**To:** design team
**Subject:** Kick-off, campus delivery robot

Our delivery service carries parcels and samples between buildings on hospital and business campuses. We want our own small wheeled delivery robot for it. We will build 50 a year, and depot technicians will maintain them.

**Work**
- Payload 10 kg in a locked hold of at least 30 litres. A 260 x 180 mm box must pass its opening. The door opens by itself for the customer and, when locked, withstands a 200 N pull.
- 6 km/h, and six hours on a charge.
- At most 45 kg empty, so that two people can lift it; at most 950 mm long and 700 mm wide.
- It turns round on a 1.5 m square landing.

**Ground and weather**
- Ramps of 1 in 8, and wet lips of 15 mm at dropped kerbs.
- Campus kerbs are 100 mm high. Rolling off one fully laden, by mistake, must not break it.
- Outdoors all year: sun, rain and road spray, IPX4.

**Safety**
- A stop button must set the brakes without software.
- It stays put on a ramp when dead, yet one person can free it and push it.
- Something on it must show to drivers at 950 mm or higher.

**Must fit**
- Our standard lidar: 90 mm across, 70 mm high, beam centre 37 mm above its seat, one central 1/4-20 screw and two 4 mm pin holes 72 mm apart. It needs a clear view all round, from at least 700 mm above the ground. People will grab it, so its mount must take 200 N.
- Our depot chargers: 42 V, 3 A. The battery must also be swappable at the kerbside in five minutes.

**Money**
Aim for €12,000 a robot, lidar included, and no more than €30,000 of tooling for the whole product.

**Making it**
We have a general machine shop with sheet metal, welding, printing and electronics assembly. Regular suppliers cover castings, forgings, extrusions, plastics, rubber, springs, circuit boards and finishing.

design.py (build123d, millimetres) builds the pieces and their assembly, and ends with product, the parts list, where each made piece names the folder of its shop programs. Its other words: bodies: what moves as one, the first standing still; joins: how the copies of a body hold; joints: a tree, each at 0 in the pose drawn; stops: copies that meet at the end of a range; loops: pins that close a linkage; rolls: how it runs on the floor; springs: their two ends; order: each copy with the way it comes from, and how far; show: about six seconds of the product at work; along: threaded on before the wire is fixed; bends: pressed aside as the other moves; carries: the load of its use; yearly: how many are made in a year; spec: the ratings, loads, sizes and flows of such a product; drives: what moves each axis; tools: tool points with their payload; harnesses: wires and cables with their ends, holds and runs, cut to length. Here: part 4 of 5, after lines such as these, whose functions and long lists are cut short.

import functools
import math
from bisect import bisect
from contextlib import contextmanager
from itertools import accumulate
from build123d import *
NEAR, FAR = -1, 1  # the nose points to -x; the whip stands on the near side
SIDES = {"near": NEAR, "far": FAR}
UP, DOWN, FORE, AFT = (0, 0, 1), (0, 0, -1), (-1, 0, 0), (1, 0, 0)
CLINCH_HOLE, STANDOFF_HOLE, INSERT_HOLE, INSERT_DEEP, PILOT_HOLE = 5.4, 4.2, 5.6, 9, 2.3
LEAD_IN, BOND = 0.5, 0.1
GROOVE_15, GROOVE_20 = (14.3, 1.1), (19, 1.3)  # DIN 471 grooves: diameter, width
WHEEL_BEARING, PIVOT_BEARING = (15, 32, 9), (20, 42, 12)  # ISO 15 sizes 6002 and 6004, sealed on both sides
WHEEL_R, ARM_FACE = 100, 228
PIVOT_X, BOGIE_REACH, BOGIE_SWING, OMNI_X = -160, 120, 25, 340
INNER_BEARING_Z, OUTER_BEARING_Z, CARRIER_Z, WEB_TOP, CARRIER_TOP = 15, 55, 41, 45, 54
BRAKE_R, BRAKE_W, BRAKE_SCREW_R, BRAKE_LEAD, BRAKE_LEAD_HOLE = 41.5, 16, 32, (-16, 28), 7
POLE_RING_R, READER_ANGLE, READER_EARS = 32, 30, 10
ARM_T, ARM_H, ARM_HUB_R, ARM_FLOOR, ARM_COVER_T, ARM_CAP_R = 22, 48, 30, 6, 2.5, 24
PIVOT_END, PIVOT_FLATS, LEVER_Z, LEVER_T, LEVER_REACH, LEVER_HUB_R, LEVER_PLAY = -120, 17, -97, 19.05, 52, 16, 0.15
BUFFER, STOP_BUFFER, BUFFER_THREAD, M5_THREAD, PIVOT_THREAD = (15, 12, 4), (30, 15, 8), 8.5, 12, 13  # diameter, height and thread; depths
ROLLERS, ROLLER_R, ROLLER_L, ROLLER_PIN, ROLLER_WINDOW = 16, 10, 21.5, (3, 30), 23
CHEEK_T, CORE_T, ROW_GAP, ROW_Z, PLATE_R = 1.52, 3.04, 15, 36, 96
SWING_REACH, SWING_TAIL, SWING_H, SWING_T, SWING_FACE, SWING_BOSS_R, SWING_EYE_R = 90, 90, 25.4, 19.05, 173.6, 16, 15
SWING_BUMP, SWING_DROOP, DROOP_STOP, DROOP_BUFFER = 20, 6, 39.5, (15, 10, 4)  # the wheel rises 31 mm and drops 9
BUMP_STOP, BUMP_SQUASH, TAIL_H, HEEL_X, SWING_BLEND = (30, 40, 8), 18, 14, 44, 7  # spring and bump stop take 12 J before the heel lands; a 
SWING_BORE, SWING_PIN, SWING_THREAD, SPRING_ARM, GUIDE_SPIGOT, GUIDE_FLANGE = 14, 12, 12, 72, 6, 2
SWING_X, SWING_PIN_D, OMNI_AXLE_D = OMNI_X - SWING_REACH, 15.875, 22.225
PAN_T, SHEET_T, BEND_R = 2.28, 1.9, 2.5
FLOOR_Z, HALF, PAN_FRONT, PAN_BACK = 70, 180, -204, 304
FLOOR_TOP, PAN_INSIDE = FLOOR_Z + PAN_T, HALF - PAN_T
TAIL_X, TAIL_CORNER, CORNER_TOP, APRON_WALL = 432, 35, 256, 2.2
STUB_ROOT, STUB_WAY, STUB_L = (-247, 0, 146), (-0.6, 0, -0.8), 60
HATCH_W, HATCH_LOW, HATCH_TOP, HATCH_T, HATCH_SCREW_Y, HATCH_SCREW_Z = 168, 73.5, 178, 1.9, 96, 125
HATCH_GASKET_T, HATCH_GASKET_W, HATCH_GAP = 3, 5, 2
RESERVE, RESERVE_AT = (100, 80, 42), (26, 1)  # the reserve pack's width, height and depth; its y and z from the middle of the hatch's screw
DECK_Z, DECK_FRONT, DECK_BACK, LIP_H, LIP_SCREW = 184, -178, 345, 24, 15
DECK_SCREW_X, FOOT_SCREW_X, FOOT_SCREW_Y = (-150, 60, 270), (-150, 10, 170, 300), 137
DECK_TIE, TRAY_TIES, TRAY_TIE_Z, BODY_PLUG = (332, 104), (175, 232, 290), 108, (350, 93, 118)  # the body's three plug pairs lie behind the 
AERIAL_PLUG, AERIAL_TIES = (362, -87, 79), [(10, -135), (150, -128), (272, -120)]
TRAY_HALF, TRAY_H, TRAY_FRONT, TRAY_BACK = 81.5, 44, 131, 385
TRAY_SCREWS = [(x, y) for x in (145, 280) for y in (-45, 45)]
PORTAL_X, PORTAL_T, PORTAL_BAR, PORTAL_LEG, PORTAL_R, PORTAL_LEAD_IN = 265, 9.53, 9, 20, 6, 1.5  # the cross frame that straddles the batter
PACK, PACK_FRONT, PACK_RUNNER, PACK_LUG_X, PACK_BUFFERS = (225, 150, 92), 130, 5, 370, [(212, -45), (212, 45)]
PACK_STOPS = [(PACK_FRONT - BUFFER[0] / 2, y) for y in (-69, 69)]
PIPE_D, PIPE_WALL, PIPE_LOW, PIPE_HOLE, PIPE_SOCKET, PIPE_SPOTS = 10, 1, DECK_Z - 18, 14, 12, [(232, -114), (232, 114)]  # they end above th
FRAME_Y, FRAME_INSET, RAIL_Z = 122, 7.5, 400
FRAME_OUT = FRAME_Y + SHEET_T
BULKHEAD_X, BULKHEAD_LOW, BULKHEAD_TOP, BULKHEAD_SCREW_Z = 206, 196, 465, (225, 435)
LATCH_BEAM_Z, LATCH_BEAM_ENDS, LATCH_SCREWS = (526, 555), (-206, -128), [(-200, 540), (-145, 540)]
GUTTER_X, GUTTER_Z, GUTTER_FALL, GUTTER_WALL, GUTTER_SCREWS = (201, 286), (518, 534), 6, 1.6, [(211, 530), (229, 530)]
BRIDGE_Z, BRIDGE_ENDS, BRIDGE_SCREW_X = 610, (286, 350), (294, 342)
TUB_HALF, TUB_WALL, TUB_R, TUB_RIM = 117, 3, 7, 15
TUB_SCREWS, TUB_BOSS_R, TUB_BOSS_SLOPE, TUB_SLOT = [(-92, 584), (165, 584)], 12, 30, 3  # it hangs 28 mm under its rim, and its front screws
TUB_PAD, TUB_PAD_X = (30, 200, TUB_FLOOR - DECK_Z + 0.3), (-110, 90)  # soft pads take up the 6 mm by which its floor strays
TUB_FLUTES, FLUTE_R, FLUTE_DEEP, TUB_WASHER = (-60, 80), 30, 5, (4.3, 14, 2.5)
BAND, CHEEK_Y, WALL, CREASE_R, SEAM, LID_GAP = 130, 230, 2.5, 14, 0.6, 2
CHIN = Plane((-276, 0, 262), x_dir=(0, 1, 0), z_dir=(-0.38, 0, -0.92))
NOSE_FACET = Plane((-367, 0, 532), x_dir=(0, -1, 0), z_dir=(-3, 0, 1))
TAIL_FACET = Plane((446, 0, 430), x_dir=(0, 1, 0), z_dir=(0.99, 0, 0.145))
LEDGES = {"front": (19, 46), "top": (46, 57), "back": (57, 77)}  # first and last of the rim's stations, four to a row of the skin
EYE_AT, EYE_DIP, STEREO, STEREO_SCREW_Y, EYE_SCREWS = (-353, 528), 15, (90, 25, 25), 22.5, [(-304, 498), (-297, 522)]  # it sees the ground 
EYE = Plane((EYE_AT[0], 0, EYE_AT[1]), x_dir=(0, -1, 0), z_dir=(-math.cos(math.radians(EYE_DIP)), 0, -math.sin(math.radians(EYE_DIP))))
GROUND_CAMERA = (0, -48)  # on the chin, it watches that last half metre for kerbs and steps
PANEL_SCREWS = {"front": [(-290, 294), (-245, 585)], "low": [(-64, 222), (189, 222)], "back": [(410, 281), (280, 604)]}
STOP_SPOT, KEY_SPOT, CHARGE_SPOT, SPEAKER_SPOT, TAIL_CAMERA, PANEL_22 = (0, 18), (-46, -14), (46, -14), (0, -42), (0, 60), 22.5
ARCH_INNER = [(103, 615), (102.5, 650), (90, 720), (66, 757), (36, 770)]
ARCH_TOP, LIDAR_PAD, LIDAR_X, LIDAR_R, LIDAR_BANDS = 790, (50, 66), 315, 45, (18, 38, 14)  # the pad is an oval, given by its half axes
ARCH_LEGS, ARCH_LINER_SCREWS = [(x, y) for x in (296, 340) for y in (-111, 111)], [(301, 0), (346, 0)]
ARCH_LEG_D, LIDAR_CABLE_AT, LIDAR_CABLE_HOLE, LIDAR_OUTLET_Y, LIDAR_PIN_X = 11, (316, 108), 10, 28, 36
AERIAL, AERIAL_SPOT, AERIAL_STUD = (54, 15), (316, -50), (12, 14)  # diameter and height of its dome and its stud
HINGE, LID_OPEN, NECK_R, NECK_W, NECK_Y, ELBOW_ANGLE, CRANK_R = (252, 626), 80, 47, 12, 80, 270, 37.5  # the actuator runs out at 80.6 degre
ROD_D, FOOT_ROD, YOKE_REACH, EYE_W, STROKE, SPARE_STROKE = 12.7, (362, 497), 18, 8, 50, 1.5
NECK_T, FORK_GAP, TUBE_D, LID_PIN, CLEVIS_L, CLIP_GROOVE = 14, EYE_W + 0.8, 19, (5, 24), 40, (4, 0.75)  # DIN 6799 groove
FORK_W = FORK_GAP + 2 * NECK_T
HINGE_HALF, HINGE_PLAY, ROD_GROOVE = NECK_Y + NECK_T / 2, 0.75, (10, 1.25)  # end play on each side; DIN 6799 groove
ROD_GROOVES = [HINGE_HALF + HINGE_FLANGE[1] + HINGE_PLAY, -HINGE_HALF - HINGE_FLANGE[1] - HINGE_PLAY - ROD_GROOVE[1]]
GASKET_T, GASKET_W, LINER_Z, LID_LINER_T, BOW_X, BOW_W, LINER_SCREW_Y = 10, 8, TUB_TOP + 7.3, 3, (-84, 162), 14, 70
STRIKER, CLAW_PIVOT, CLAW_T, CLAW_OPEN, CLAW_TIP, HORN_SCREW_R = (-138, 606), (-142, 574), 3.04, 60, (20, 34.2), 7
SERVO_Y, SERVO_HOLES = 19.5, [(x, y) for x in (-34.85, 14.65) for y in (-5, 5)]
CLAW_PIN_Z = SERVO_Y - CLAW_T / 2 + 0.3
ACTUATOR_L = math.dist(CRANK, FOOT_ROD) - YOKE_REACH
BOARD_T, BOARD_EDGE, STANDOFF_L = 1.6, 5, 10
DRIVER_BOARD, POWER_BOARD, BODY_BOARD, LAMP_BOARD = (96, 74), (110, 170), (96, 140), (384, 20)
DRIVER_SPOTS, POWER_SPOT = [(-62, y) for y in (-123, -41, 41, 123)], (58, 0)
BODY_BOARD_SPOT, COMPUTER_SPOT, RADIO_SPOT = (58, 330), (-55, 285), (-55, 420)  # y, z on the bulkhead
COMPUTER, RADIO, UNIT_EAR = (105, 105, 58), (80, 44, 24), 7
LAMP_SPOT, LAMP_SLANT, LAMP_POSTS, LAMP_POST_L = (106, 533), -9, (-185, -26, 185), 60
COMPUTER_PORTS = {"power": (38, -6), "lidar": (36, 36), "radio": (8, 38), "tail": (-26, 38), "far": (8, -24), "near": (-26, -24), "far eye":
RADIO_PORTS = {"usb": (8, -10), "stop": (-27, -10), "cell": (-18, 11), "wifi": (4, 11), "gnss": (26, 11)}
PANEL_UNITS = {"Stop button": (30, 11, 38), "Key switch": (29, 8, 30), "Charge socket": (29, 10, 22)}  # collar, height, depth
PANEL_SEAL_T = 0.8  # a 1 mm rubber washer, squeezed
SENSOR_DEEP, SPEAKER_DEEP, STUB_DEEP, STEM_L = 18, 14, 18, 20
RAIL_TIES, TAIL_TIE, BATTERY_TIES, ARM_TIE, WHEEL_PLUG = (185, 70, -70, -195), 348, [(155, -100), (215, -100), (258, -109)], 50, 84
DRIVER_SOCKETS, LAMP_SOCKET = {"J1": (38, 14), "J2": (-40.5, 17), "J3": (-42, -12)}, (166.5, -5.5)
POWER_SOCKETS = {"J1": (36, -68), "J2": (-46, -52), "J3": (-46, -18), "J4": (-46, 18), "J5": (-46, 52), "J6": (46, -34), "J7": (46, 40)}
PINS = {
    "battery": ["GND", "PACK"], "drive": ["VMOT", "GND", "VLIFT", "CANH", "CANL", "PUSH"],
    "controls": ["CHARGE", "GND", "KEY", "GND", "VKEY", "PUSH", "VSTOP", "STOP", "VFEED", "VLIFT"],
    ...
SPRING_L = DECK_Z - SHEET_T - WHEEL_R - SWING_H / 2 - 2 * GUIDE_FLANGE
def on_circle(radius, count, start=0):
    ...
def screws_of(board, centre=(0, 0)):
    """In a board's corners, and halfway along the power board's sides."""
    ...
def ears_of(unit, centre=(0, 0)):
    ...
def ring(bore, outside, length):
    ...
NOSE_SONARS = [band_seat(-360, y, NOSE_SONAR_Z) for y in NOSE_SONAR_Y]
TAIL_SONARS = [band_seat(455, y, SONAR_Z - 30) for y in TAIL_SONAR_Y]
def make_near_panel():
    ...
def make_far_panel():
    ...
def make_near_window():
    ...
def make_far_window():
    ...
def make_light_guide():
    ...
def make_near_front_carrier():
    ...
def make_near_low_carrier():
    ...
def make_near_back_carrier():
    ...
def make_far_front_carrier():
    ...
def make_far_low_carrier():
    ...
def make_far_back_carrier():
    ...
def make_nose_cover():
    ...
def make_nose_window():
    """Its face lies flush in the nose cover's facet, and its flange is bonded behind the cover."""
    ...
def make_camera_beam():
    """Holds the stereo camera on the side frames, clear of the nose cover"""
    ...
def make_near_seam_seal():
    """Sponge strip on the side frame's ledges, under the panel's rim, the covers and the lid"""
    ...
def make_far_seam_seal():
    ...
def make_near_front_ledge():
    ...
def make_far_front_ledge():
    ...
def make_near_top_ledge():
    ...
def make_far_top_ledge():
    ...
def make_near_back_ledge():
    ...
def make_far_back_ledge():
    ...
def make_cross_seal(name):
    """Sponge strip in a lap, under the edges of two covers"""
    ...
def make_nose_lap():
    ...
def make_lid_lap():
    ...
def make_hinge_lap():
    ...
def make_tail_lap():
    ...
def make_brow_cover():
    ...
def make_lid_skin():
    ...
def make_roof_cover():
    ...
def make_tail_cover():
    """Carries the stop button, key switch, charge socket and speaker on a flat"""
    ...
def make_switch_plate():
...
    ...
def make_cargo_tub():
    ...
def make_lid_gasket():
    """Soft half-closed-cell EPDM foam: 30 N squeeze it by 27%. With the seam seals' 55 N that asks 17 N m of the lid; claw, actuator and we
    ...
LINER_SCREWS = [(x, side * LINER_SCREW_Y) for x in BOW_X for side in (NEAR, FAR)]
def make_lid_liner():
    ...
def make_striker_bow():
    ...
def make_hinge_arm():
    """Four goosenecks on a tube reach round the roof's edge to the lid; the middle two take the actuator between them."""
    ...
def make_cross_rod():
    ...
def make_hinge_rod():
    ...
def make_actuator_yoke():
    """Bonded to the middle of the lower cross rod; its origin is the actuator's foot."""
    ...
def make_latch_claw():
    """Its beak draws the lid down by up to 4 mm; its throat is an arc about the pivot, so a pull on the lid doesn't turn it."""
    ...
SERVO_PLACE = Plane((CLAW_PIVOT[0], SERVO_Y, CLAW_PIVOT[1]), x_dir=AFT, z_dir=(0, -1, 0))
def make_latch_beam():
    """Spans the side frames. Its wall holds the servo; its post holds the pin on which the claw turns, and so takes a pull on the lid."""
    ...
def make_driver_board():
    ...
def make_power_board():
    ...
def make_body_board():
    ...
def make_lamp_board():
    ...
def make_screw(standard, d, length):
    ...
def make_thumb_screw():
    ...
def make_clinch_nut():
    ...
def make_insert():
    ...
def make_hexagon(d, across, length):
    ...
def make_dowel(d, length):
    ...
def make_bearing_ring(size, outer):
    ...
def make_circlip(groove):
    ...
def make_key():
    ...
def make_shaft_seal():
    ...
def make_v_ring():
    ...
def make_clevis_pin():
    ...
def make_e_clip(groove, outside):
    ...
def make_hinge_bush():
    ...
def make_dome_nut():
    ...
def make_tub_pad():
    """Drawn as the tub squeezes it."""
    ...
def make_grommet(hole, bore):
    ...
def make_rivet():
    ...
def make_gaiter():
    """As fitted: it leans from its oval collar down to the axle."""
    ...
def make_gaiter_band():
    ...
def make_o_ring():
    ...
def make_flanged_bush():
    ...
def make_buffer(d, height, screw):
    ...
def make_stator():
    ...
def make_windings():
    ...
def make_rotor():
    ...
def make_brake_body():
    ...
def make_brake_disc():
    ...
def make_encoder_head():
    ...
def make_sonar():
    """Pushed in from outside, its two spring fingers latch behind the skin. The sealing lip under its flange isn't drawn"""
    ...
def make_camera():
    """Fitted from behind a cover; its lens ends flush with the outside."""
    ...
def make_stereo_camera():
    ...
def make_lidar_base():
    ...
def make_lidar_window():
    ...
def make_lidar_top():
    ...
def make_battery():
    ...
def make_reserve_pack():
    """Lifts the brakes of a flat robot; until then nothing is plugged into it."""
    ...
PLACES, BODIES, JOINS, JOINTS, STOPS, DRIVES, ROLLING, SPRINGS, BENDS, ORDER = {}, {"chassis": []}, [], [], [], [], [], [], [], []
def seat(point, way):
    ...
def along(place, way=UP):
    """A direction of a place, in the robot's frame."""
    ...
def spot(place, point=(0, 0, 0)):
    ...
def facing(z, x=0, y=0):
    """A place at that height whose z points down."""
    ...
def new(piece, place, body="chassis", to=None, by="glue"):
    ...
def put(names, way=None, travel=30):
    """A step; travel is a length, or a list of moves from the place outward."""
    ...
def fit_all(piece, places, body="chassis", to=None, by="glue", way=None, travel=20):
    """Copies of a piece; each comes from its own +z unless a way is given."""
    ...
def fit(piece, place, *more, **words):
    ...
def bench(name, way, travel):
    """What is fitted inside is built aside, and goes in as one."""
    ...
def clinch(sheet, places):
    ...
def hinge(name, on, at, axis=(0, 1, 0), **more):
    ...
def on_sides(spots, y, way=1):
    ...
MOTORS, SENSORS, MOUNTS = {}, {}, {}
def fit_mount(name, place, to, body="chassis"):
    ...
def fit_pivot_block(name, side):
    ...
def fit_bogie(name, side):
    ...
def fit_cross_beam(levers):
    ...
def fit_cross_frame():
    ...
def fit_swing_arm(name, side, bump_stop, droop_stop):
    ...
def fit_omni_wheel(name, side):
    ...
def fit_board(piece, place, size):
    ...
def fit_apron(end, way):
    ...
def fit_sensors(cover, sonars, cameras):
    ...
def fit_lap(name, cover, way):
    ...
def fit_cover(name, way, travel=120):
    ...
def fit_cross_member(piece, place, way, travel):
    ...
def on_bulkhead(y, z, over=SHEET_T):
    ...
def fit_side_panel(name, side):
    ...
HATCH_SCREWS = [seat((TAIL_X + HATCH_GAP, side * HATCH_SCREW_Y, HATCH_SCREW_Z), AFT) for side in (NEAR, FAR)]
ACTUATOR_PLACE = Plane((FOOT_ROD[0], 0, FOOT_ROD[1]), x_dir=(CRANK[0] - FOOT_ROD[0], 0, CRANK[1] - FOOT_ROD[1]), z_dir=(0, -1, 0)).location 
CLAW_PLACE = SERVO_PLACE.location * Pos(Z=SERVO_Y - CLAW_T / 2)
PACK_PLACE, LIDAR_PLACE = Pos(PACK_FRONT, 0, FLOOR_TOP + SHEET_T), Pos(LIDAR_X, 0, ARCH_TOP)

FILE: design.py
def fit_chassis():
    pan = fit("Chassis pan", Pos(Z=FLOOR_Z))
    fit_all("Board standoff", [Pos(*xy, FLOOR_Z) for xy in FLOOR_STANDOFFS], to=pan, by="press", way=DOWN)
    with bench("tray unit", UP, 150):
        tray = fit("Battery tray", Pos(Z=FLOOR_TOP))
        clinch(tray, [Pos(*xy, FLOOR_TOP + SHEET_T) for xy in TRAY_SCREWS + [(PACK_LUG_X, 0)]])
        for name, side in SIDES.items():
            for k, x in enumerate(TRAY_TIES):
                fit_mount(f"{name} tray {k}", Plane((x, side * TRAY_HALF, TRAY_TIE_Z), x_dir=AFT, z_dir=(0, side, 0)).location, tray)
    bump_stops = fit_all("Bump stop", [Pos(*xy, FLOOR_TOP) for xy in BUMP_SPOTS])
    droop_stops = fit_all("Droop buffer", [Pos(*xy, FLOOR_TOP) for xy in DROOP_SPOTS])
    fit_all("Buffer", [Pos(*xy, FLOOR_TOP) for xy in PACK_STOPS])  # the battery stops on them with its lug over the nut
    fit_all("Screw M4x6", [facing(FLOOR_Z, *xy) for xy in TRAY_SCREWS])
    fit_all("Screw M4x8", [facing(FLOOR_Z, *xy) for xy in DROOP_SPOTS + PACK_STOPS])
    fit_all("Screw M8x10", [facing(FLOOR_Z, *xy) for xy in BUMP_SPOTS])
    for k, xy in enumerate(BATTERY_TIES):
        fit_mount(f"battery {k}", Pos(*xy, FLOOR_TOP), pan)
    for k, xy in enumerate(AERIAL_TIES):
        fit_mount(f"stub {k}", Pos(*xy, FLOOR_TOP), pan)
    for (name, side), buffers in zip(SIDES.items(), zip(bump_stops, droop_stops)):
        fit_swing_arm(name, side, *buffers)
        fit_pivot_block(name, side)
    fit_cross_frame()
    fit_all("Drain funnel", [Pos(xy) for xy in PIPE_SPOTS], to=pan, travel=140)
    levers = {}
    fit_apron("nose", FORE)
    fit("Stub aerial", seat(STUB_ROOT, STUB_WAY), to="Nose apron-1", travel=25)
    fit_apron("tail", AFT)
    for name, side in SIDES.items():
        levers[name] = fit_bogie(name, side)
        fit_omni_wheel(name, side)
        fit_mount(name + " nose wheel floor", Pos(PIVOT_X - 10, side * 56, FLOOR_TOP) * Rot(Z=90), pan)
        fit_mount(name + " middle wheel floor", Pos(PIVOT_X + 10, side * 66, FLOOR_TOP) * Rot(Z=90), pan)
    for xy in DRIVER_SPOTS:
        fit_board("Driver board", Pos(*xy, FLOOR_Z + STANDOFF_L), DRIVER_BOARD)
    fit_board("Power board", Pos(*POWER_SPOT, FLOOR_Z + STANDOFF_L), POWER_BOARD)
    fit_cross_beam(levers)
    spring_x, spring_z, under = SWING_X + SPRING_ARM, WHEEL_R + SWING_H / 2 + GUIDE_FLANGE, DECK_Z - SHEET_T
    for name, side in SIDES.items():
        foot = (spring_x, side * SWING_Y, spring_z)
        SPRINGS.append({"copy": fit("Wheel spring", Pos(foot), travel=40), "from": ["chassis", [*foot[:2], spring_z + SPRING_L]], "to": [name + " swing arm", foot]})
    lip_screws = [(x, DECK_Z - LIP_SCREW) for x in DECK_SCREW_X]
    with bench("deck unit", UP, 110):
        deck = fit("Deck", facing(DECK_Z))
        clinch(deck, on_sides(lip_screws, PAN_INSIDE - SHEET_T, -1) + [facing(under, x, side * FOOT_SCREW_Y) for x in FOOT_SCREW_X for side in (NEAR, FAR)])
        fit_all("Spring guide", [facing(under, spring_x, side * SWING_Y) for side in (NEAR, FAR)], to=deck)
        fit_all("Buffer", [facing(under, *xy) for xy in PACK_BUFFERS])  # they press the battery into its tray
        fit_all("Screw M4x8", [Pos(*xy, DECK_Z) for xy in PACK_BUFFERS])
        fit_all("Pipe grommet", [Pos(*xy, DECK_Z) for xy in PIPE_SPOTS])
        for name, side in SIDES.items():
            fit_mount(name + " deck", Pos(DECK_TIE[0], side * DECK_TIE[1], DECK_Z), deck)
    fit_all("Screw M4x8", on_sides(lip_screws, HALF))


def fit_frame():
    for name, side in SIDES.items():
        with bench(name + " frame unit", UP, 100):
            frame = fit(name.capitalize() + " frame", Plane.XZ.offset(-side * FRAME_Y).location)
            clinch(frame, [seat((x, side * FRAME_Y, z), (0, -side, 0)) for pair in PANEL_SCREWS.values() for x, z in pair])
            fit_mount("lidar" if side == FAR else "aerial", Plane((LIDAR_CABLE_AT[0], side * FRAME_Y, 499), x_dir=UP, z_dir=(0, -side, 0)).location, frame)
            ledges = [fit(f"{name.capitalize()} {part} ledge", Pos(), to=frame, way=(0, side, 0)) for part in LEDGES]
            seal = fit(name.capitalize() + " seam seal", Pos(), way=(0, -side, 0))
            JOINS.extend([seal, part, "glue"] for part in ledges)
            BENDS.append([seal, "Lid skin-1"])
            posts = [lamp_place(side) * Pos(x, 0) for x in LAMP_POSTS]
            fit_all("Lamp post", posts)
            fit_all("Screw M3x6", [post * facing(-SHEET_T) for post in posts])
            fit("Lamp board", lamp_place(side) * Pos(Z=LAMP_POST_L))
            fit_all("Screw M3x6", [post * Pos(Z=LAMP_POST_L + BOARD_T) for post in posts])
        fit_all("Screw M4x8", [Pos(x, side * FOOT_SCREW_Y, DECK_Z + SHEET_T) for x in FOOT_SCREW_X], travel=[[0, 0, 32], [0, side * 100, 0]])
    with fit_cross_member("Bulkhead", Plane((BULKHEAD_X, 0, 0), x_dir=UP, z_dir=AFT).location, UP, 470) as bulkhead:
        clinch(bulkhead, [on_bulkhead(*yz, 0) * facing(0) for yz in ears_of(COMPUTER, COMPUTER_SPOT) + ears_of(RADIO, RADIO_SPOT)])
        fit_all("Board standoff", [on_bulkhead(*yz, 0) for yz in screws_of(BODY_BOARD, BODY_BOARD_SPOT)], to=bulkhead, by="press", way=FORE)
        fit_board("Body board", on_bulkhead(*BODY_BOARD_SPOT, STANDOFF_L), BODY_BOARD)
        for piece, size, centre in (("Computer", COMPUTER, COMPUTER_SPOT), ("Radio", RADIO, RADIO_SPOT)):
            fit(piece, on_bulkhead(*centre))
            fit_all("Screw M4x8", [on_bulkhead(*yz, SHEET_T + 2) for yz in ears_of(size, centre)])
    fit_all("Tub pad", [Pos(x, 0, DECK_Z) for x in TUB_PAD_X], to="Deck-1")
    fit("Cargo tub", Pos(), travel=480)
    fit_all("Screw M4x12", on_sides(TUB_SCREWS, FRAME_OUT), travel=90)
    for side in (NEAR, FAR):
        for piece, y in (("Tub washer", FRAME_Y - TUB_WALL), ("Dome nut", FRAME_Y - TUB_WALL - TUB_WASHER[2])):
            fit_all(piece, [seat((x, side * y, z), (0, -side, 0)) for x, z in TUB_SCREWS], travel=[[0, -side * 50, 0], [0, 0, 100]])
    with bench("gutter unit", UP, 500):
        gutter = fit("Gutter", Pos())
        fit_all("Drain pipe", [Pos(*xy, PIPE_LOW) for xy in PIPE_SPOTS], to=gutter, way=DOWN)
    fit_all("Tapping screw", on_sides(GUTTER_SCREWS, FRAME_OUT), travel=90)


def fit_clevis_pin(place, body):
    pin = fit("Clevis pin", place * Pos(Z=FORK_W / 2), body, travel=[along(place, (0, 0, CLEVIS_L + 2)), along(place, (-60, 0, 0))] if body == "lid" else CLEVIS_L + 2)
    fit("E-clip", place * Pos(Z=-FORK_W / 2 - 1) * Rot(Z=90), body, pin, "snap", along(place, (0, -1, 0)), 12)


def fit_lock():
    servo = SERVO_PLACE.location
    with bench("lock unit", FORE, [[0, 0, 2], [-220, 0, 0]]):
        beam = fit("Latch beam", Pos())
        fit_all("Insert", on_sides(LATCH_SCREWS, FRAME_Y), to=beam, by="press")
        fit("Lid pin", servo * Pos(Z=CLAW_PIN_Z), to=beam, travel=30)
        fit("Latch claw", CLAW_PLACE, "latch", travel=[[0, 4, 0], [0, 0, 60]])
        put([new("Servo case", servo), new("Servo horn", servo, "latch")], along(servo, DOWN), 60)
        fit_all("Screw M3x6", [CLAW_PLACE * Pos(*xy, CLAW_T) for xy in on_circle(HORN_SCREW_R, 2)], "latch", travel=30)
        fit_all("Tapping screw", [servo * facing(0, *xy) for xy in SERVO_HOLES])
    fit_all("Screw M4x8", on_sides(LATCH_SCREWS, FRAME_OUT))
    hinge("latch", "chassis", spot(CLAW_PLACE), (0, -1, 0), range=[0, CLAW_OPEN])
    DRIVES.append({"joint": "latch", "by": ["Servo case-1", "Servo horn-1"], "rated": 0.4, "peak": 1, "speed": 300})


def fit_lid():
    def across(xz, y=0):
        return seat((xz[0], y, xz[1]), (0, 1, 0))

    with bench("lid unit", UP, 200):
        skin = fit("Lid skin", Pos(), "lid")
        bow = fit("Striker bow", Pos(), "lid", skin, way=DOWN)
        arm = fit("Hinge arm", Pos(), "lid", skin, way=DOWN)
        fit_all("Hinge bush", on_sides([HINGE], HINGE_HALF), "lid", arm, "press")
        liner = fit("Lid liner", Pos(Z=LINER_Z), "lid", way=DOWN, travel=60)
        fit("Lid gasket", Pos(Z=LINER_Z - GASKET_T), "lid", liner, way=DOWN, travel=60)
        fit_all("Tapping screw", [facing(LINER_Z, *xy) for xy in LINER_SCREWS], "lid")
        fit("Lid pin", across(STRIKER, -LID_PIN[1] / 2), "lid", bow, travel=30)
        put([new("Actuator case", ACTUATOR_PLACE, "actuator case"), new("Actuator rod", ACTUATOR_PLACE, "actuator rod")], along(ACTUATOR_PLACE, FORE))
        fit_clevis_pin(ACTUATOR_PLACE * Pos(ACTUATOR_L, 0), "lid")
        yoke = fit("Actuator yoke", ACTUATOR_PLACE, way=along(ACTUATOR_PLACE, FORE))
        fit_clevis_pin(ACTUATOR_PLACE, "chassis")
        rod = fit("Hinge rod", across(HINGE), travel=250)
        fit_all("Rod clip", [Plane((HINGE[0], y, HINGE[1]), x_dir=FORE, z_dir=(0, 1, 0)).location for y in ROD_GROOVES], to=rod, by="snap", way=AFT)
        fit("Cross rod", across(FOOT_ROD), to=yoke, travel=250)
    fit_all("Screw M4x8", on_sides([HINGE, FOOT_ROD], FRAME_OUT))
    fit_lock()
    with fit_cross_member("Arch bridge", facing(BRIDGE_Z), UP, 70):
        fit("Grommet", Pos(*LIDAR_CABLE_AT, BRIDGE_Z))
        fit("Roof aerial", Pos(*AERIAL_SPOT, BRIDGE_Z))  # the bridge is its ground plane, under the plastic roof
        fit("Aerial nut", facing(BRIDGE_Z - SHEET_T, *AERIAL_SPOT))
    hinge("lid", "chassis", spot(across(HINGE)), range=[0, LID_OPEN], after={"latch": CLAW_OPEN})
    hinge("actuator case", "chassis", spot(ACTUATOR_PLACE), range=[-5, 1])
    JOINTS.append({"name": "actuator rod", "type": "slide", "on": "actuator case", "moves": "actuator rod", "at": spot(ACTUATOR_PLACE, (100, 0, 0)), "axis": along(ACTUATOR_PLACE, AFT),
                   "range": [-SPARE_STROKE, STROKE - SPARE_STROKE]})
    # 150 N on a lever of 29 to 37 mm. It has no brake: its screw holds five times the lid's weight, and yields to a hand
    DRIVES.append({"joint": "lid", "by": ["Actuator case-1", "Actuator rod-1"], "rated": 4.3, "peak": 5.5, "speed": 27, "brake": True})


def fit_skin():
    with bench("camera unit", FORE, 80):
        beam = fit("Camera beam", Pos())
        fit_all("Insert", on_sides(EYE_SCREWS, FRAME_Y), to=beam, by="press")
        fit("Stereo camera", EYE.location)
        fit_all("Screw M3x8", [EYE.location * facing(-STEREO[2] - 4, k * STEREO_SCREW_Y) for k in (-1, 1)])
    fit_all("Screw M4x8", on_sides(EYE_SCREWS, FRAME_OUT))
    with fit_cover("roof", UP, [[10, 0, 0], [0, 0, 120]]) as roof:
        fit_lap("tail", roof, (-0.8, 0, -0.6))
        BENDS.append([fit_lap("hinge", roof, DOWN), "Lid skin-1"])
    for name in SIDES:
        fit(name.capitalize() + " arch bedding", Pos(), to=roof)
    with bench("arch unit", UP, 50):
        arch = fit("Arch", Pos())
        fit_all("Insert", [facing(BRIDGE_Z, *xy) for xy in ARCH_LEGS], to=arch, by="press")
        put([new("Lidar " + part, LIDAR_PLACE * Pos(Z=sum(LIDAR_BANDS[:k]))) for k, part in enumerate(("base", "window", "top"))], UP)
        fit("Lidar screw", LIDAR_PLACE * facing(-6))
        fit("Arch liner", Pos(), way=DOWN, travel=170)
        fit_all("Tapping screw", [facing(ARCH_INNER[-1][1], *xy) for xy in ARCH_LINER_SCREWS])
    fit_all("Screw M4x8", [facing(BRIDGE_Z - SHEET_T, *xy) for xy in ARCH_LEGS], travel=[[0, 0, -90], [200, 0, 0]])
    with fit_cover("brow", UP, [[-10, 0, 0], [0, 0, 120]]) as brow:
        fit_lap("nose", brow, DOWN)
        BENDS.append([fit_lap("lid", brow, DOWN), "Lid skin-1"])
    with fit_cover("nose", FORE) as nose:
        fit_sensors(nose, NOSE_SONARS, [])
        fit("Ground camera", CHIN.location * Pos(GROUND_CAMERA), to=nose, way=along(CHIN.location, DOWN), travel=10)
        fit("Nose window", NOSE_FACET.location, to=nose, way=along(NOSE_FACET.location, DOWN))
    with fit_cover("tail", AFT) as tail:
        flat = TAIL_FACET.location
        fit_sensors(tail, TAIL_SONARS, [flat * Pos(TAIL_CAMERA)])
        fit_all("Panel seal", [flat * Pos(uv) for uv in (STOP_SPOT, KEY_SPOT, CHARGE_SPOT)])
        put([new("Stop button", flat * Pos(STOP_SPOT)), new("Stop head", flat * Pos(STOP_SPOT))], along(flat), 50)
        fit("Key switch", flat * Pos(KEY_SPOT), travel=40)
        fit("Charge socket", flat * Pos(CHARGE_SPOT), travel=40)
        fit("Switch plate", flat * Pos(Z=-WALL - SHEET_T), way=along(flat, DOWN), travel=45)
        fit_all("Panel nut", [flat * facing(-WALL - SHEET_T, *uv) for uv in (STOP_SPOT, KEY_SPOT, CHARGE_SPOT)], travel=45)
        fit("Speaker", flat * Pos(*SPEAKER_SPOT, -WALL - BOND), to=tail, way=along(flat, DOWN))
    for name, side in SIDES.items():
        fit_side_panel(name, side)
    fit("Battery", PACK_PLACE, way=AFT, travel=320)
    fit("Thumb screw", Pos(PACK_LUG_X, 0, PACK_PLACE.position.Z + 6.5), travel=12)
    with bench("hatch unit", AFT, 60):
        door = Plane.YZ.location * Pos(0, HATCH_SCREW_Z, TAIL_X + HATCH_GAP)
        hatch = fit("Battery hatch", door)
        fit("Hatch gasket", door * Pos(Z=-HATCH_GASKET_T), to=hatch, way=FORE)
        fit("Reserve pack", door * Pos(*RESERVE_AT, -RESERVE[2]), to=hatch, way=FORE)
    fit_all("Hatch screw", [place * Pos(Z=HATCH_T) for place in HATCH_SCREWS])


fit_chassis()
fit_frame()
fit_lid()
fit_skin()


# ---------------------------------------------------------------- wiring
# PACK     36 V 20 A  battery; main fuse on the power board; charged at 3 A through the tail socket, a fuse and a diode; when it is flat, its plug goes to the reserve pack on the hatch
# VMOT     36 V  7 A  each of the four drivers, behind the main switch and its precharge, which RUN holds on
#                     each driver works one hub motor (1.7 N m/A) with its Hall sensors and encoder
# VLIFT    36 V  2 A  the four brakes and the bridges' enable, from the battery's side of the main switch through the stop button's second contact; no turning motor can feed it
#                     RUN switches it on, and each driver lifts its brake, then holds it at 3 W; the key at "push" lifts all four with no controller, and the stop button still sets them
# STOP     12 V  1 A  from a 2 A fuse (VSTOP) through the stop button's first contact: lid actuator, the lock servo's switch, and RUN, which the body board latches off until it is armed anew
# +12V_PC  12 V  5 A  computer (15 W), and from it the lidar (9 W with its PoE stage), five cameras (8 W) and the radio (6 W, USB): 3.2 A in all
# +12V     12 V  5 A  STOP, thirteen sonars (LIN), two lamp boards and +5V: 3 A at most; the key at "run" starts both 12 V converters
# +5V       5 V  3 A  made on the body board, for its controller, the lock servo and the speaker
HARNESSES = []
COLOURS = {"GND": "black", "U": "yellow", "V": "green", "W": "blue", "CANH": "yellow", "CANL": "green", "LIN": "violet", "STOP": "orange"}


def end(copy, by, place, at=(0, 0, 0), out=UP, row=AFT, **more):
    return {"on": copy, "by": by, "at": spot(place, at), "out": along(place, out), "row": along(place, row), **more}


def place_of(copy):
    piece, number = copy.rsplit("-", 1)
    return PLACES[piece][int(number) - 1]


def back_of(copy, by, deep, **more):
    return end(copy, by, place_of(copy), (0, 0, -deep), DOWN, **more)


def socket(board, ref, **more):
    return {"board": board, "ref": ref, "keyed": "label", **more}


def contacts(piece, count):
    """The blades on the back of a panel switch or socket."""
    deep, place = PANEL_UNITS[piece][2], place_of(piece + "-1")
    return back_of(piece + "-1", "spade 2.8", deep, pins={str(k + 1): spot(place, (*xy, -deep)) for k, xy in enumerate(on_circle(6, count))})


def plug_pair(by, copy, place, first, second, name="pair"):
    """The halves of an inline pair between two harnesses; the first one's wires leave along z."""
    return [end(copy, by, place, out=out, mates=f"{other}.{name}") for other, out in ((second, UP), (first, DOWN))]


def port(name, by="USB-C", **more):
    copy, size, ports = ("Radio-1", RADIO, RADIO_PORTS) if name in RADIO_PORTS else ("Computer-1", COMPUTER, COMPUTER_PORTS)
    return end(copy, by, place_of(copy), (*ports[name], size[2]), **more)


def tie(mount, bundle=5):
    return {"tie": MOUNTS[mount], "at": spot(place_of(MOUNTS[mount]), (0, 0, 4.2 + bundle / 2)), "along": along(place_of(MOUNTS[mount]), AFT)}


def rail_tie(side, x, y):
    return {"tie": ("Near" if side == NEAR else "Far") + " frame-1", "at": [x, side * y, RAIL_Z], "along": list(AFT)}


def wires(nets, start, finish, size, amps, first=1, last=1):
    """A wire for each net, on neighbouring pins."""
    return [[net, f"{start}.{first + k}", f"{finish}.{last + k}", f"{size} {COLOURS.get(net, 'red' if net[0] in '+VP' else 'white')}", amps] for k, net in enumerate(nets)]


def cable(kind, start, finish):
    return {"kind": kind, "d": {"USB cable": 3, "coax": 1.8, "Cat6": 3.8}[kind], "from": start, "to": finish, "amps": 0.3}


def run(start, length, *way, cover=None):
    """A free length from an end or hold, by way of points, to the next."""
    via = [start, length, *[list(point) for point in way[:-1]], way[-1]]
    return {"via": via, "cover": cover} if cover else {"via": via}


def harness(name, after, ends, holds, runs, cores=(), cables=()):
    HARNESSES.append({"name": name, "after": after, "ends": ends, "holds": holds, "runs": runs, "wires": list(cores), "cables": list(cables)})

def wire_motor(wheel, side, reach, number, tails):
    """From the stator through the hollow axle to a plug pair in the arm, and on through the hollow pivot to its driver. The silicone that pots the leads in the axle isn't drawn"""
    at, carrier, windings, reader, brake = MOTORS[wheel]
    driver, (board_x, board_y), inward, arm = f"Driver board-{number}", DRIVER_SPOTS[number - 1], reach * side, f"Bogie arm-{1 + (side == FAR)}"
    middle = Plane((inward * (BOGIE_REACH - WHEEL_PLUG), 0, -(ARM_FLOOR + ARM_T) / 2), x_dir=(0, 1, 0), z_dir=(-inward, 0, 0)).location
    plug, mate = plug_pair("Micro-Fit 2x7", arm, at * middle, wheel, wheel + " arm")
    ends = {"motor": end(windings, "lead", at, (0, 50, 28.6), (0, -1, 0), pitch=1.4), "encoder": end(reader, "lead", at * READER_PLACE, (0, -6, 6), (0, -1, 0), pitch=0.9),
            "brake": end(brake, "lead", at, (*BRAKE_LEAD, WEB_TOP), DOWN, pitch=0.9), "pair": {**plug, "fitted_in_place": True}}
    holds = {"web": {"by": "glue", "on": carrier, "at": spot(at, (0, 19, 38.4)), "along": along(at, (0, 1, 0)), "after": reader}}
    runs = [run("motor", 35, spot(at, (0, 41, 28.8)), "web"), run("encoder", 45, spot(at, (13, 33, 36)), "web"), run("brake", 36, spot(at, (-10, 33, 34)), "web"),
            run("web", 92, *[spot(at, p) for p in ((0, 6, 35), (0, 0, 25), (0, 0, -3), (12 * inward, 0, -14))], "pair", cover="sleeve")]
    leads, cores = [], []
    for kind, size, amps, (source, first), (target, last) in (("phases", "AWG20", 4.2, ("motor", 1), ("phases", 1)), ("hall", "AWG28", 0.03, ("motor", 4), ("sense", 1)),
                                                              ("encoder", "AWG28", 0.03, ("encoder", 1), ("sense", 6)), ("brake", "AWG28", 0.33, ("brake", 1), ("sense", 10))):
        leads += wires(PINS[kind], source, "pair", size + " PTFE", amps, first, len(leads) + 1)
        cores += wires(PINS[kind], "pair", target, size + " PTFE", amps, len(cores) + 1, last)
    harness(wheel, MOUNTS[wheel + " arm"], ends, holds, runs, leads)
    ends = {"pair": {**mate, "after": MOUNTS[wheel + " arm"]}, "phases": socket(driver, "J2", fitted_in_place=True), "sense": socket(driver, "J3", fitted_in_place=True)}
    holds = {"arm": {**tie(wheel + " arm"), "after": MOUNTS[wheel + " arm"]}, "floor": tie(wheel + " floor")}
    runs = [run("pair", 27, "arm"),
            run("arm", 206 if reach > 0 else 212, *[spot(at, (inward * (BOGIE_REACH - x), 0, z)) for x, z in ((14, -12), (2.6, -25), (2.6, PIVOT_END))], "floor", cover="sleeve")]
    for name, ref, length in zip(("phases", "sense"), ("J2", "J3"), tails):
        x, y = board_x + DRIVER_SOCKETS[ref][0], board_y + DRIVER_SOCKETS[ref][1]
        runs.append(run("floor", length, *([(-165, side * 26, 90), (x - 22, y, 114)] if reach < 0 else [(-134, side * 46, 88), (-116, side * 80, 110), (x - 2, y - side * 12, 118)]), name, cover="sleeve"))
    harness(wheel + " arm", "Power board-1", ends, holds, runs, cores)
    outlet = POWER_SOCKETS[f"J{number + 1}"]
    harness(f"driver {number}", "Power board-1", {"power": socket("Power board-1", f"J{number + 1}"), "driver": socket(driver, "J1")}, {},
            [run("power", (100, 80, 90, 125)[number - 1], (-5, (outlet[1] + board_y + DRIVER_SOCKETS["J1"][1]) / 2, 132), "driver", cover="twisted")],
            wires([f"VMOT{number}>VMOT", "GND"], "power", "driver", "AWG18 silicone", 4.2) + wires(PINS["drive"][2:], "power", "driver", "AWG24", 0.33, 3, 3))


def sonar_chain(sonars, name="sonar", bus="bus"):
    """The ends and wires of sonars that hang one after another on the LIN bus."""
    ends = {f"{name}{k}": back_of(copy, "JST PH 3", SENSOR_DEEP) for k, copy in enumerate(sonars)}
    return ends, [wire for pair in zip([bus, *ends], ends) for wire in wires(PINS["sonar"], *pair, "AWG28", 0.1)]


def sonar_loops(sonars, length, name="sonar"):
    return [run(f"{name}{k}", length, [round((p + q) / 2) for p, q in zip(*(spot(place_of(copy), (0, 0, -42)) for copy in pair))], f"{name}{k + 1}") for k, pair in enumerate(zip(sonars, sonars[1:]))]


def wire_side(name, side, bus, lamp):
    """Along a side frame's rail to that panel's sensors and lamp, and on to the nose."""
    def at(x, y, z):
        return x, side * y, z

    (fore, middle, aft), (camera,) = SENSORS[name.capitalize() + " panel-1"]
    eye = back_of("Ground camera-1", "USB-C", SENSOR_DEEP) if side == NEAR else end("Stereo camera-1", "USB-C", EYE.location, (-37, 0, -STEREO[2]), DOWN, (0, 1, 0))
    ends, cores = sonar_chain([aft, fore, middle])
    ends |= {"bus": socket("Body board-1", bus), "dimmer": socket("Body board-1", lamp), "lamp": socket(f"Lamp board-{1 + (side == FAR)}", "J1"),
             "usb": port(name), "camera": back_of(camera, "USB-C", SENSOR_DEEP), "eye_usb": port(name + " eye"), "eye": eye}
    holds = {"root": {"at": list(at(300, 108, 366)), "along": [0, 1, 0]}, **{f"rail{k}": rail_tie(side, x, FRAME_OUT + 4.5) for k, x in enumerate(RAIL_TIES)}}
    runs = [run("root", 140, at(270, 136, 380), "rail0", cover="braid"), *[run(f"rail{k}", RAIL_TIES[k] - RAIL_TIES[k + 1] + 5, f"rail{k + 1}", cover="braid") for k in range(3)],
            run("rail0", 215, at(250, 146, 392), at(305, 150, 340), "sonar0", cover="sleeve"), run("rail2", 175, at(-45, 138, 396), at(14, 152, 352), "sonar2", cover="sleeve"), run("rail3", 125, at(-226, 132, 365), "sonar1", cover="sleeve"),
            run("rail0", 195, at(240, 136, 440), at(266, 142, 494), "lamp"), run("rail1", 140, at(36, 138, 428), "camera"),
            run("usb", 185 + 35 * side, at(325, 70 * (side == NEAR), 310), "root"), run("eye_usb", 160 + 40 * side, at(320, 70 * (side == NEAR), 332), "root"),
            run("bus", 155 - 30 * side, at(285, 70 * (side == FAR), 352), "root"), run("dimmer", 150 - 30 * side, at(280, 70 * (side == FAR), 366), "root")]
    cores += wires(PINS["lamp"], "dimmer", "lamp", "AWG26", 0.15)
    cables = [cable("USB cable", "usb", "camera"), cable("USB cable", "eye_usb", "eye")]
    if side == NEAR:
        runs.append(run("rail3", 270, (-246, -112, 380), (-264, -40, 345), "eye"))
    else:
        ends |= {"lock": socket("Body board-1", "J9"), "servo": end("Servo case-1", "lead", SERVO_PLACE.location, (-30.3, 0, -22), FORE, (0, 1, 0), pitch=1.3)}
        runs += [run("lock", 105, (275, 76, 378), "root"), run("rail3", 285, (-238, 122, 440), (-242, 100, 520), (-222, 52, 572), "servo", cover="sleeve"), run("rail3", 265, (-244, 116, 428), (-262, 56, 505), "eye")]
        cores += wires(PINS["servo"], "lock", "servo", "AWG22", 0.8)
        sonars = SENSORS["Nose cover-1"][0][::-1]
        plugs, chain = sonar_chain(sonars, "nose", "nose_bus")
        ends |= {**plugs, "nose_bus": socket("Body board-1", "J5")}
        runs += [run("nose_bus", 125, (285, 76, 335), "root"), run("rail3", 205, (-240, 120, 378), (-282, 80, 345), "nose0", cover="sleeve"), *sonar_loops(sonars, 92, "nose")]
        cores += chain
    harness(name + " side", "@arch unit", ends, holds, runs, cores, cables)


def pin_to_pin(kind, start, finish, sizes):
    return [wires([net], start, finish, *size, pin, pin)[0] for pin, (net, size) in enumerate(zip(PINS[kind], sizes), 1)]


def wire_chassis_lead(kind, name, ref, sizes):
    """From the power board along the battery tray to a sealed plug pair behind the hatch. Gives the body's half of the pair, and its run down from the deck."""
    def at(x, y, z):
        return x, SIDES[name] * y, z

    upper, lower = plug_pair(f"Deutsch {4 * math.ceil(len(sizes) / 4)}", "Battery tray-1", Pos(at(*BODY_PLUG)) * Rot(Y=90), kind, kind + " lead")
    runs = [run("power", 130, at(110, 58, 138), at(138, 92, 122), "front", cover="braid"), run("front", 58, "middle", cover="braid"),
            run("middle", 63, at(PORTAL_X, 89, 119), "back", cover="braid"), run("back", 37, "pair", cover="braid")]
    harness(kind + " lead", "Power board-1", {"power": socket("Power board-1", ref), "pair": lower}, {hold: tie(f"{name} tray {k}", 7) for k, hold in enumerate(("front", "middle", "back"))}, runs, pin_to_pin(kind, "power", "pair", sizes))
    return upper, run("pair", 160, at(408, 106, 156), "deck", cover="braid")


def wire_stub_aerial():
    """The remote stop's aerial lead stays in the chassis, and parts behind the hatch. Gives the body's half of that pair."""
    upper, lower = plug_pair("SMA", "Battery tray-1", Pos(AERIAL_PLUG) * Rot(Y=90), "controls", "stub lead", "aerial")
    holds = {"beam": tie("stub beam", 2), **{f"floor{k}": tie(f"stub {k}", 2) for k in range(len(AERIAL_TIES))}}
    runs = [run("stub", 180, (-208, -4, 178), (-150, -14, 175), (-110, -30, 174), "beam"), run("beam", 185, (-80, -100, 152), (-15, -135, 125), "floor0"),
            run("floor0", 143, "floor1"), run("floor1", 126, (232, -127, 78), "floor2"), run("floor2", 88, (308, -104, 78), "aerial")]
    harness("stub lead", "@beam unit", {"stub": back_of("Stub aerial-1", "SMA", STUB_DEEP), "aerial": lower}, holds, runs, cables=[cable("coax", "stub", "aerial")])
    return upper


def wire_tail():
    sonars, (camera,) = SENSORS["Tail cover-1"]
    ends, cores = sonar_chain(sonars[::-1])
    ends |= {"bus": socket("Body board-1", "J6"), "sound": socket("Body board-1", "J11"), "speaker": back_of("Speaker-1", "JST PH 2", SPEAKER_DEEP)}
    runs = [run("bus", 135, (270, 88, 398), "rail"), run("sound", 145, (270, 74, 398), "rail"), run("rail", 185, (385, 100, 345), "sonar0", cover="sleeve"), run("rail", 190, (385, 60, 385), "speaker", cover="sleeve")]
    harness("tail sonars", "@arch unit", ends, {"rail": rail_tie(FAR, TAIL_TIE, FRAME_Y - 2.5)}, runs + sonar_loops(sonars[::-1], 100), cores + wires(PINS["speaker"], "sound", "speaker", "AWG26", 0.4))
    sizes = [("AWG20", 3)] * 2 + [("AWG22", 0.01)] * 2 + [("AWG22", 1.4)] * 6
    pair, down = wire_chassis_lead("controls", "near", "J6", sizes)
    blades = [f"{name}.{k + 1}" for name, count in (("charge", 2), ("key", 4), ("stop", 4)) for k in range(count)]
    ends = {"pair": pair, "usb": port("tail"), "camera": back_of(camera, "USB-C", SENSOR_DEEP), "charge": contacts("Charge socket", 2), "key": contacts("Key switch", 4), "stop": contacts("Stop button", 4)}
    runs = [down, run("deck", 265, (300, -106, 225), (312, -112, 300), (320, -116, 378), "rail", cover="braid"),
            run("usb", 170, (318, -60, 335), (312, -100, 392), "rail"), run("rail", 195, (372, -80, 440), (366, -20, 470), "camera"),
            run("rail", 175, (370, -80, 415), (362, -22, 430), "stop"), run("rail", 140, (374, -85, 402), "key"), run("rail", 225, (374, -80, 392), (372, 20, 400), "charge")]
    ends |= {"aerial": wire_stub_aerial(), "stop_port": port("stop", "SMA")}
    runs += [run("aerial", 205, (402, -106, 84), (396, -122, 150), "deck"), run("rail", 145, (312, -100, 408), "stop_port")]
    cores = [[net, start, blade, *rest] for (net, start, _, *rest), blade in zip(pin_to_pin("controls", "pair", "tail", sizes), blades)]
    harness("controls", "@bulkhead unit", ends, {"deck": tie("near deck", 7), "rail": rail_tie(NEAR, TAIL_TIE, FRAME_Y - 5)}, runs, cores,
            [cable("USB cable", "usb", "camera"), cable("coax", "stop_port", "aerial")])


def wire_supplies():
    harness("battery", "Power board-1", {"power": socket("Power board-1", "J1"), "pack": end("Battery-1", "XT60", PACK_PLACE, (PACK[0], -52, 70), AFT, (0, 1, 0))}, {"front": tie("battery 0", 7), "back": tie("battery 1", 7), "leg": tie("battery 2", 7)},
            [run("power", 120, (98, -86, 126), (116, -102, 100), "front"), run("front", 61, "back"), run("back", 45, "leg"), run("leg", 220, (300, -104, 89), (350, -102, 88), (396, -86, 112), "pack")], wires(PINS["battery"], "pack", "power", "AWG14 silicone", 18))
    sizes = [("AWG22", 0.05) if net in ("CANH", "CANL", "RUN") else ("AWG18", 4) for net in PINS["feed"]]
    pair, down = wire_chassis_lead("feed", "far", "J7", sizes)
    harness("feed", "@bulkhead unit", {"pair": pair, "body": socket("Body board-1", "J1")}, {"deck": tie("far deck", 6)},
            [down, run("deck", 150, (292, 94, 230), "body", cover="braid")], pin_to_pin("feed", "pair", "body", sizes))
    bands = ("cell", "wifi", "gnss")
    harness("aerial", "@arch bridge unit", {"aerial": back_of("Roof aerial-1", "lead", AERIAL_STUD[1], pitch=2), **{band: port(band, "SMA", keyed="label") for band in bands}},
            {"frame": tie("aerial", 4), "fork": {"at": [305, -80, 450], "along": [-0.3, 0.8, -0.5]}},
            [run("aerial", 130, (316, -80, 555), "frame", cover="sleeve"), run("frame", 75, "fork", cover="sleeve"), *[run("fork", 75 + 15 * k, band) for k, band in enumerate(bands)]],
            cables=[cable("coax", "aerial", band) for band in bands])
    harness("computer", "@bulkhead unit", {"body": socket("Body board-1", "J2"), "computer": port("power", "Micro-Fit 2x2")}, {}, [run("body", 115, (296, 12, 282), "computer", cover="twisted")],
            wires(PINS["computer"][:2], "body", "computer", "AWG18", 4) + wires(PINS["computer"][2:], "body", "computer", "AWG22", 0.05, 3, 3))
    harness("radio", "@bulkhead unit", {"computer": port("radio"), "radio": port("usb")}, {}, [run("computer", 145, (312, -42, 375), "radio")], cables=[cable("USB cable", "computer", "radio")])
    harness("lidar", "@arch unit", {"lidar": end("Lidar base-1", "lead", LIDAR_PLACE, (0, LIDAR_OUTLET_Y + 4.5, -9), (0, 1, 0)), "computer": port("lidar", "RJ45", fitted_in_place=True)}, {"frame": tie("lidar", 4)},
            [run("lidar", 330, *[(LIDAR_X, y, z) for y, z in ((62, 768), (82, 748), (99, 720), (112, 670))], (*LIDAR_CABLE_AT, 632), (*LIDAR_CABLE_AT, BRIDGE_Z - 6), "frame"),
             run("frame", 395, (324, 84, 420), (352, 50, 320), (354, 16, 278), (338, -16, 304), "computer")], cables=[cable("Cat6", "lidar", "computer")])  # it hangs in a drip loop below its socket
    harness("actuator", "@arch unit", {"body": socket("Body board-1", "J10"), "actuator": end("Actuator case-1", "lead", ACTUATOR_PLACE, (11, -20, 0), FORE, UP, pitch=1.3)}, {},
            [run("actuator", 280, (384, 16, 506), (380, 44, 478), (330, 46, 436), (268, 40, 394), "body", cover="sleeve")], wires(PINS["actuator"], "body", "actuator", "AWG26 silicone", 0.6))


wire_motor("near middle wheel", NEAR, 1, 1, (125, 150))
wire_motor("near nose wheel", NEAR, -1, 2, (120, 135))
wire_motor("far nose wheel", FAR, -1, 3, (130, 125))
wire_motor("far middle wheel", FAR, 1, 4, (150, 140))
wire_side("near", NEAR, "J3", "J7")
wire_side("far", FAR, "J4", "J8")
wire_tail()
wire_supplies()


def copies(piece, shape):
    return [place * shape for place in PLACES[piece]]


if __name__ == "__main__":
    assembly = Compound(children=[
        *copies("Near panel", make_near_panel()),  # Near panel
        *copies("Far panel", make_far_panel()),  # Far panel
        *copies("Near window", make_near_window()),  # Near window
        *copies("Far window", make_far_window()),  # Far window
        *copies("Light guide", make_light_guide()),  # Light guide
        *copies("Near front carrier", make_near_front_carrier()),  # Near front carrier
        *copies("Near low carrier", make_near_low_carrier()),  # Near low carrier
        *copies("Near back carrier", make_near_back_carrier()),  # Near back carrier
        *copies("Far front carrier", make_far_front_carrier()),  # Far front carrier
        *copies("Far low carrier", make_far_low_carrier()),  # Far low carrier
        *copies("Far back carrier", make_far_back_carrier()),  # Far back carrier
        *copies("Nose cover", make_nose_cover()),  # Nose cover
        *copies("Nose window", make_nose_window()),  # Nose window
        *copies("Camera beam", make_camera_beam()),  # Camera beam
        *copies("Brow cover", make_brow_cover()),  # Brow cover
        *copies("Lid skin", make_lid_skin()),  # Lid skin
        *copies("Roof cover", make_roof_cover()),  # Roof cover
        *copies("Tail cover", make_tail_cover()),  # Tail cover
        *copies("Sheer lug", make_sheer_lug()),  # Sheer lug
        *copies("Steep lug", make_steep_lug()),  # Steep lug
        *copies("Slant lug", make_slant_lug()),  # Slant lug
        *copies("Flat lug", make_flat_lug()),  # Flat lug
        *copies("Arch", make_arch()),  # Arch
        *copies("Arch liner", make_arch_liner()),  # Arch liner
        *copies("Whip stub", make_whip_stub()),  # Whip stub
        *copies("Whip head", make_whip_head()),  # Whip head
        *copies("Trim ring", make_trim_ring()),  # Trim ring
        *copies("Whip ferrule", make_whip_ferrule()),  # Whip ferrule
        *copies("Whip rod", make_whip_rod()),  # Whip rod
        *copies("Whip tip", make_whip_tip()),  # Whip tip
        *copies("Tyre", make_tyre()),  # Tyre
        *copies("Drum", make_drum()),  # Drum
        *copies("Hub cover", make_hub_cover()),  # Hub cover
        *copies("Motor axle", make_motor_axle()),  # Motor axle
        *copies("Stator carrier", make_stator_carrier()),  # Stator carrier
        *copies("Wheel cap", make_wheel_cap()),  # Wheel cap
        *copies("Cap clamp", make_cap_clamp()),  # Cap clamp
        *copies("Omni disc", make_omni_disc()),  # Omni disc
        *copies("Disc clamp", make_disc_clamp()),  # Disc clamp
        *copies("Bogie arm", make_bogie_arm()),  # Bogie arm
        *copies("Arm cover", make_arm_cover()),  # Arm cover
        *copies("Pivot shaft", make_pivot_shaft()),  # Pivot shaft
        *copies("Pivot block", make_pivot_block()),  # Pivot block
        *copies("Pivot spacer", make_pivot_spacer()),  # Pivot spacer
        *copies("Stop lever", make_stop_lever()),  # Stop lever
        *copies("Omni cheek", make_omni_cheek()),  # Omni cheek
        *copies("Omni core", make_omni_core()),  # Omni core
        *copies("Roller", make_roller()),  # Roller
        *copies("Roller bush", make_roller_bush()),  # Roller bush
        *copies("Omni hub", make_omni_hub()),  # Omni hub
        *copies("Omni axle", make_omni_axle()),  # Omni axle
        *copies("Swing arm", make_swing_arm()),  # Swing arm
        *copies("Swing sleeve", make_swing_sleeve()),  # Swing sleeve
        *copies("Swing pin", make_swing_pin()),  # Swing pin
        *copies("Spring guide", make_spring_guide()),  # Spring guide
        *copies("Wheel spring", make_wheel_spring()),  # Wheel spring
        *copies("Chassis pan", make_chassis_pan()),  # Chassis pan
        *copies("Nose apron", make_nose_apron()),  # Nose apron
        *copies("Tail apron", make_tail_apron()),  # Tail apron
        *copies("Battery hatch", make_battery_hatch()),  # Battery hatch
        *copies("Hatch gasket", make_hatch_gasket()),  # Hatch gasket
        *copies("Cross beam", make_cross_beam()),  # Cross beam
        *copies("Battery tray", make_battery_tray()),  # Battery tray
        *copies("Cross frame", make_cross_frame()),  # Cross frame
        *copies("Deck", make_deck()),  # Deck
        *copies("Near frame", make_near_frame()),  # Near frame
        *copies("Far frame", make_far_frame()),  # Far frame
        *copies("Bulkhead", make_bulkhead()),  # Bulkhead
        *copies("Arch bridge", make_arch_bridge()),  # Arch bridge
        *copies("Switch plate", make_switch_plate()),  # Switch plate
        *copies("Cargo tub", make_cargo_tub()),  # Cargo tub
        *copies("Lid gasket", make_lid_gasket()),  # Lid gasket
        *copies("Lid liner", make_lid_liner()),  # Lid liner
        *copies("Striker bow", make_striker_bow()),  # Striker bow
        *copies("Hinge arm", make_hinge_arm()),  # Hinge arm
        *copies("Cross rod", make_cross_rod()),  # Cross rod
        *copies("Actuator yoke", make_actuator_yoke()),  # Actuator yoke
        *copies("Gutter", make_gutter()),  # Gutter
        *copies("Drain pipe", make_drain_pipe()),  # Drain pipe
        *copies("Near front ledge", make_near_front_ledge()),  # Near front ledge
        *copies("Near top ledge", make_near_top_ledge()),  # Near top ledge
        *copies("Near back ledge", make_near_back_ledge()),  # Near back ledge
        *copies("Far front ledge", make_far_front_ledge()),  # Far front ledge
        *copies("Far top ledge", make_far_top_ledge()),  # Far top ledge
        *copies("Far back ledge", make_far_back_ledge()),  # Far back ledge
        *copies("Nose lap", make_nose_lap()),  # Nose lap
        *copies("Lid lap", make_lid_lap()),  # Lid lap
        *copies("Hinge lap", make_hinge_lap()),  # Hinge lap
        *copies("Tail lap", make_tail_lap()),  # Tail lap
        *copies("Drain funnel", make_drain_funnel()),  # Drain funnel
        *copies("Hinge rod", make_hinge_rod()),  # Hinge rod
        *copies("Latch claw", make_latch_claw()),  # Latch claw
        *copies("Latch beam", make_latch_beam()),  # Latch beam
        *copies("Driver board", make_driver_board()),  # Driver board
        *copies("Power board", make_power_board()),  # Power board
        *copies("Body board", make_body_board()),  # Body board
        *copies("Lamp board", make_lamp_board()),  # Lamp board
        *copies("Screw M3x6", make_screw("ISO7380", 3, 6)),  # Screw M3x6
        *copies("Screw M3x8", make_screw("ISO7380", 3, 8)),  # Screw M3x8
        *copies("Screw M3x12", make_screw("ISO4762", 3, 12)),  # Screw M3x12
        *copies("Sunk screw M3x8", make_screw("ISO10642", 3, 8)),  # Sunk screw M3x8
        *copies("Sunk screw M3x25", make_screw("ISO10642", 3, 25)),  # Sunk screw M3x25
        *copies("Screw M4x6", make_screw("ISO7380", 4, 6)),  # Screw M4x6
        *copies("Screw M4x8", make_screw("ISO7380", 4, 8)),  # Screw M4x8
        *copies("Screw M4x12", make_screw("ISO7380", 4, 12)),  # Screw M4x12
        *copies("Screw M5x12", make_screw("ISO4762", 5, 12)),  # Screw M5x12
        *copies("Screw M5x16", make_screw("ISO4762", 5, 16)),  # Screw M5x16
        *copies("Button screw M5x12", make_screw("ISO7380", 5, 12)),  # Button screw M5x12
        *copies("Button screw M6x12", make_screw("ISO7380", 6, 12)),  # Button screw M6x12
        *copies("Screw M8x10", make_screw("ISO7380", 8, 10)),  # Screw M8x10
        *copies("Tapping screw", make_screw("TAPPING", 2.9, 9.5)),  # Tapping screw
        *copies("Lidar screw", make_screw("ISO7380", 6.35, 12.7)),  # Lidar screw
        *copies("Thumb screw", make_thumb_screw()),  # Thumb screw
        *copies("Hatch screw", make_screw("ISO7380", 4, 10)),  # Hatch screw
        *copies("Rivet", make_rivet()),  # Rivet
        *copies("Clinch nut", make_clinch_nut()),  # Clinch nut
        *copies("Insert", make_insert()),  # Insert
        *copies("Board standoff", ring(3, STANDOFF_HOLE, STANDOFF_L)),  # Board standoff
        *copies("Tub washer", ring(*TUB_WASHER)),  # Tub washer
        *copies("Large washer", ring(5.3, 25, 1.5)),  # Large washer
        *copies("Row spacer", make_hexagon(3, 5.5, ROW_GAP)),  # Row spacer
        *copies("Lamp post", make_hexagon(3, 5.5, LAMP_POST_L)),  # Lamp post
        *copies("Panel nut", make_hexagon(22, 26, 4)),  # Panel nut
        *copies("Aerial nut", make_hexagon(AERIAL_STUD[0], 16, 4)),  # Aerial nut
        *copies("Roller pin", make_dowel(*ROLLER_PIN)),  # Roller pin
        *copies("Lid pin", make_dowel(*LID_PIN)),  # Lid pin
        *copies("Clevis pin", make_clevis_pin()),  # Clevis pin
        *copies("E-clip", make_e_clip(CLIP_GROOVE, 9)),  # E-clip
        *copies("Rod clip", make_e_clip(ROD_GROOVE, 20)),  # Rod clip
        *copies("Hinge bush", make_hinge_bush()),  # Hinge bush
        *copies("Dome nut", make_dome_nut()),  # Dome nut
        *copies("Tub pad", make_tub_pad()),  # Tub pad
        *copies("Grommet", make_grommet(LIDAR_CABLE_HOLE, 7)),  # Grommet
        *copies("Pipe grommet", make_grommet(PIPE_HOLE, PIPE_D)),  # Pipe grommet
        *copies("Wheel bearing inner ring", make_bearing_ring(WHEEL_BEARING, False)),  # Wheel bearing inner ring
        *copies("Wheel bearing outer ring", make_bearing_ring(WHEEL_BEARING, True)),  # Wheel bearing outer ring
        *copies("Pivot bearing inner ring", make_bearing_ring(PIVOT_BEARING, False)),  # Pivot bearing inner ring
        *copies("Pivot bearing outer ring", make_bearing_ring(PIVOT_BEARING, True)),  # Pivot bearing outer ring
        *copies("Circlip 15", make_circlip(GROOVE_15)),  # Circlip 15
        *copies("Circlip 20", make_circlip(GROOVE_20)),  # Circlip 20
        *copies("Key", make_key()),  # Key
        *copies("Shim", ring(15.1, 20, 1)),  # Shim
        *copies("Shaft seal", make_shaft_seal()),  # Shaft seal
        *copies("Panel seal", ring(22, 29, PANEL_SEAL_T)),  # Panel seal
        *copies("Hub O-ring", make_o_ring()),  # Hub O-ring
        *copies("V-ring", make_v_ring()),  # V-ring
        *copies("Gaiter", make_gaiter()),  # Gaiter
        *copies("Gaiter band", make_gaiter_band()),  # Gaiter band
        *copies("Near seam seal", make_near_seam_seal()),  # Near seam seal
        *copies("Far seam seal", make_far_seam_seal()),  # Far seam seal
        *copies("Nose seal", make_cross_seal("nose")),  # Nose seal
        *copies("Lid seal", make_cross_seal("lid")),  # Lid seal
        *copies("Hinge seal", make_cross_seal("hinge")),  # Hinge seal
        *copies("Near skirt seal", make_near_skirt_seal()),  # Near skirt seal
        *copies("Far skirt seal", make_far_skirt_seal()),  # Far skirt seal
        *copies("Tail seal", make_cross_seal("tail")),  # Tail seal
        *copies("Near arch bedding", make_arch_bedding(NEAR)),  # Near arch bedding
        *copies("Far arch bedding", make_arch_bedding(FAR)),  # Far arch bedding
        *copies("Flanged bush", make_flanged_bush()),  # Flanged bush
        *copies("Buffer", make_buffer(*BUFFER)),  # Buffer
        *copies("Stop buffer", make_buffer(*STOP_BUFFER)),  # Stop buffer
        *copies("Bump stop", make_buffer(*BUMP_STOP)),  # Bump stop
        *copies("Droop buffer", make_buffer(*DROOP_BUFFER)),  # Droop buffer
        *copies("Stator stack", make_stator()),  # Stator stack
        *copies("Stator windings", make_windings()),  # Stator windings
        *copies("Magnet ring", make_rotor()),  # Magnet ring
        *copies("Brake body", make_brake_body()),  # Brake body
        *copies("Brake disc", make_brake_disc()),  # Brake disc
        *copies("Pole ring", ring(2 * POLE_RING_R - 8, 2 * POLE_RING_R + 8, 2)),  # Pole ring
        *copies("Encoder head", make_encoder_head()),  # Encoder head
        *copies("Ultrasonic sensor", make_sonar()),  # Ultrasonic sensor
        *copies("End ultrasonic sensor", make_sonar()),  # End ultrasonic sensor
        *copies("Camera", make_camera()),  # Camera
        *copies("Ground camera", make_camera()),  # Ground camera
        *copies("Stereo camera", make_stereo_camera()),  # Stereo camera
        *copies("Lidar base", make_lidar_base()),  # Lidar base
        *copies("Lidar window", make_lidar_window()),  # Lidar window
        *copies("Lidar top", make_lidar_top()),  # Lidar top
        *copies("Reserve pack", make_reserve_pack()),  # Reserve pack
        *copies("Battery", make_battery()),  # Battery
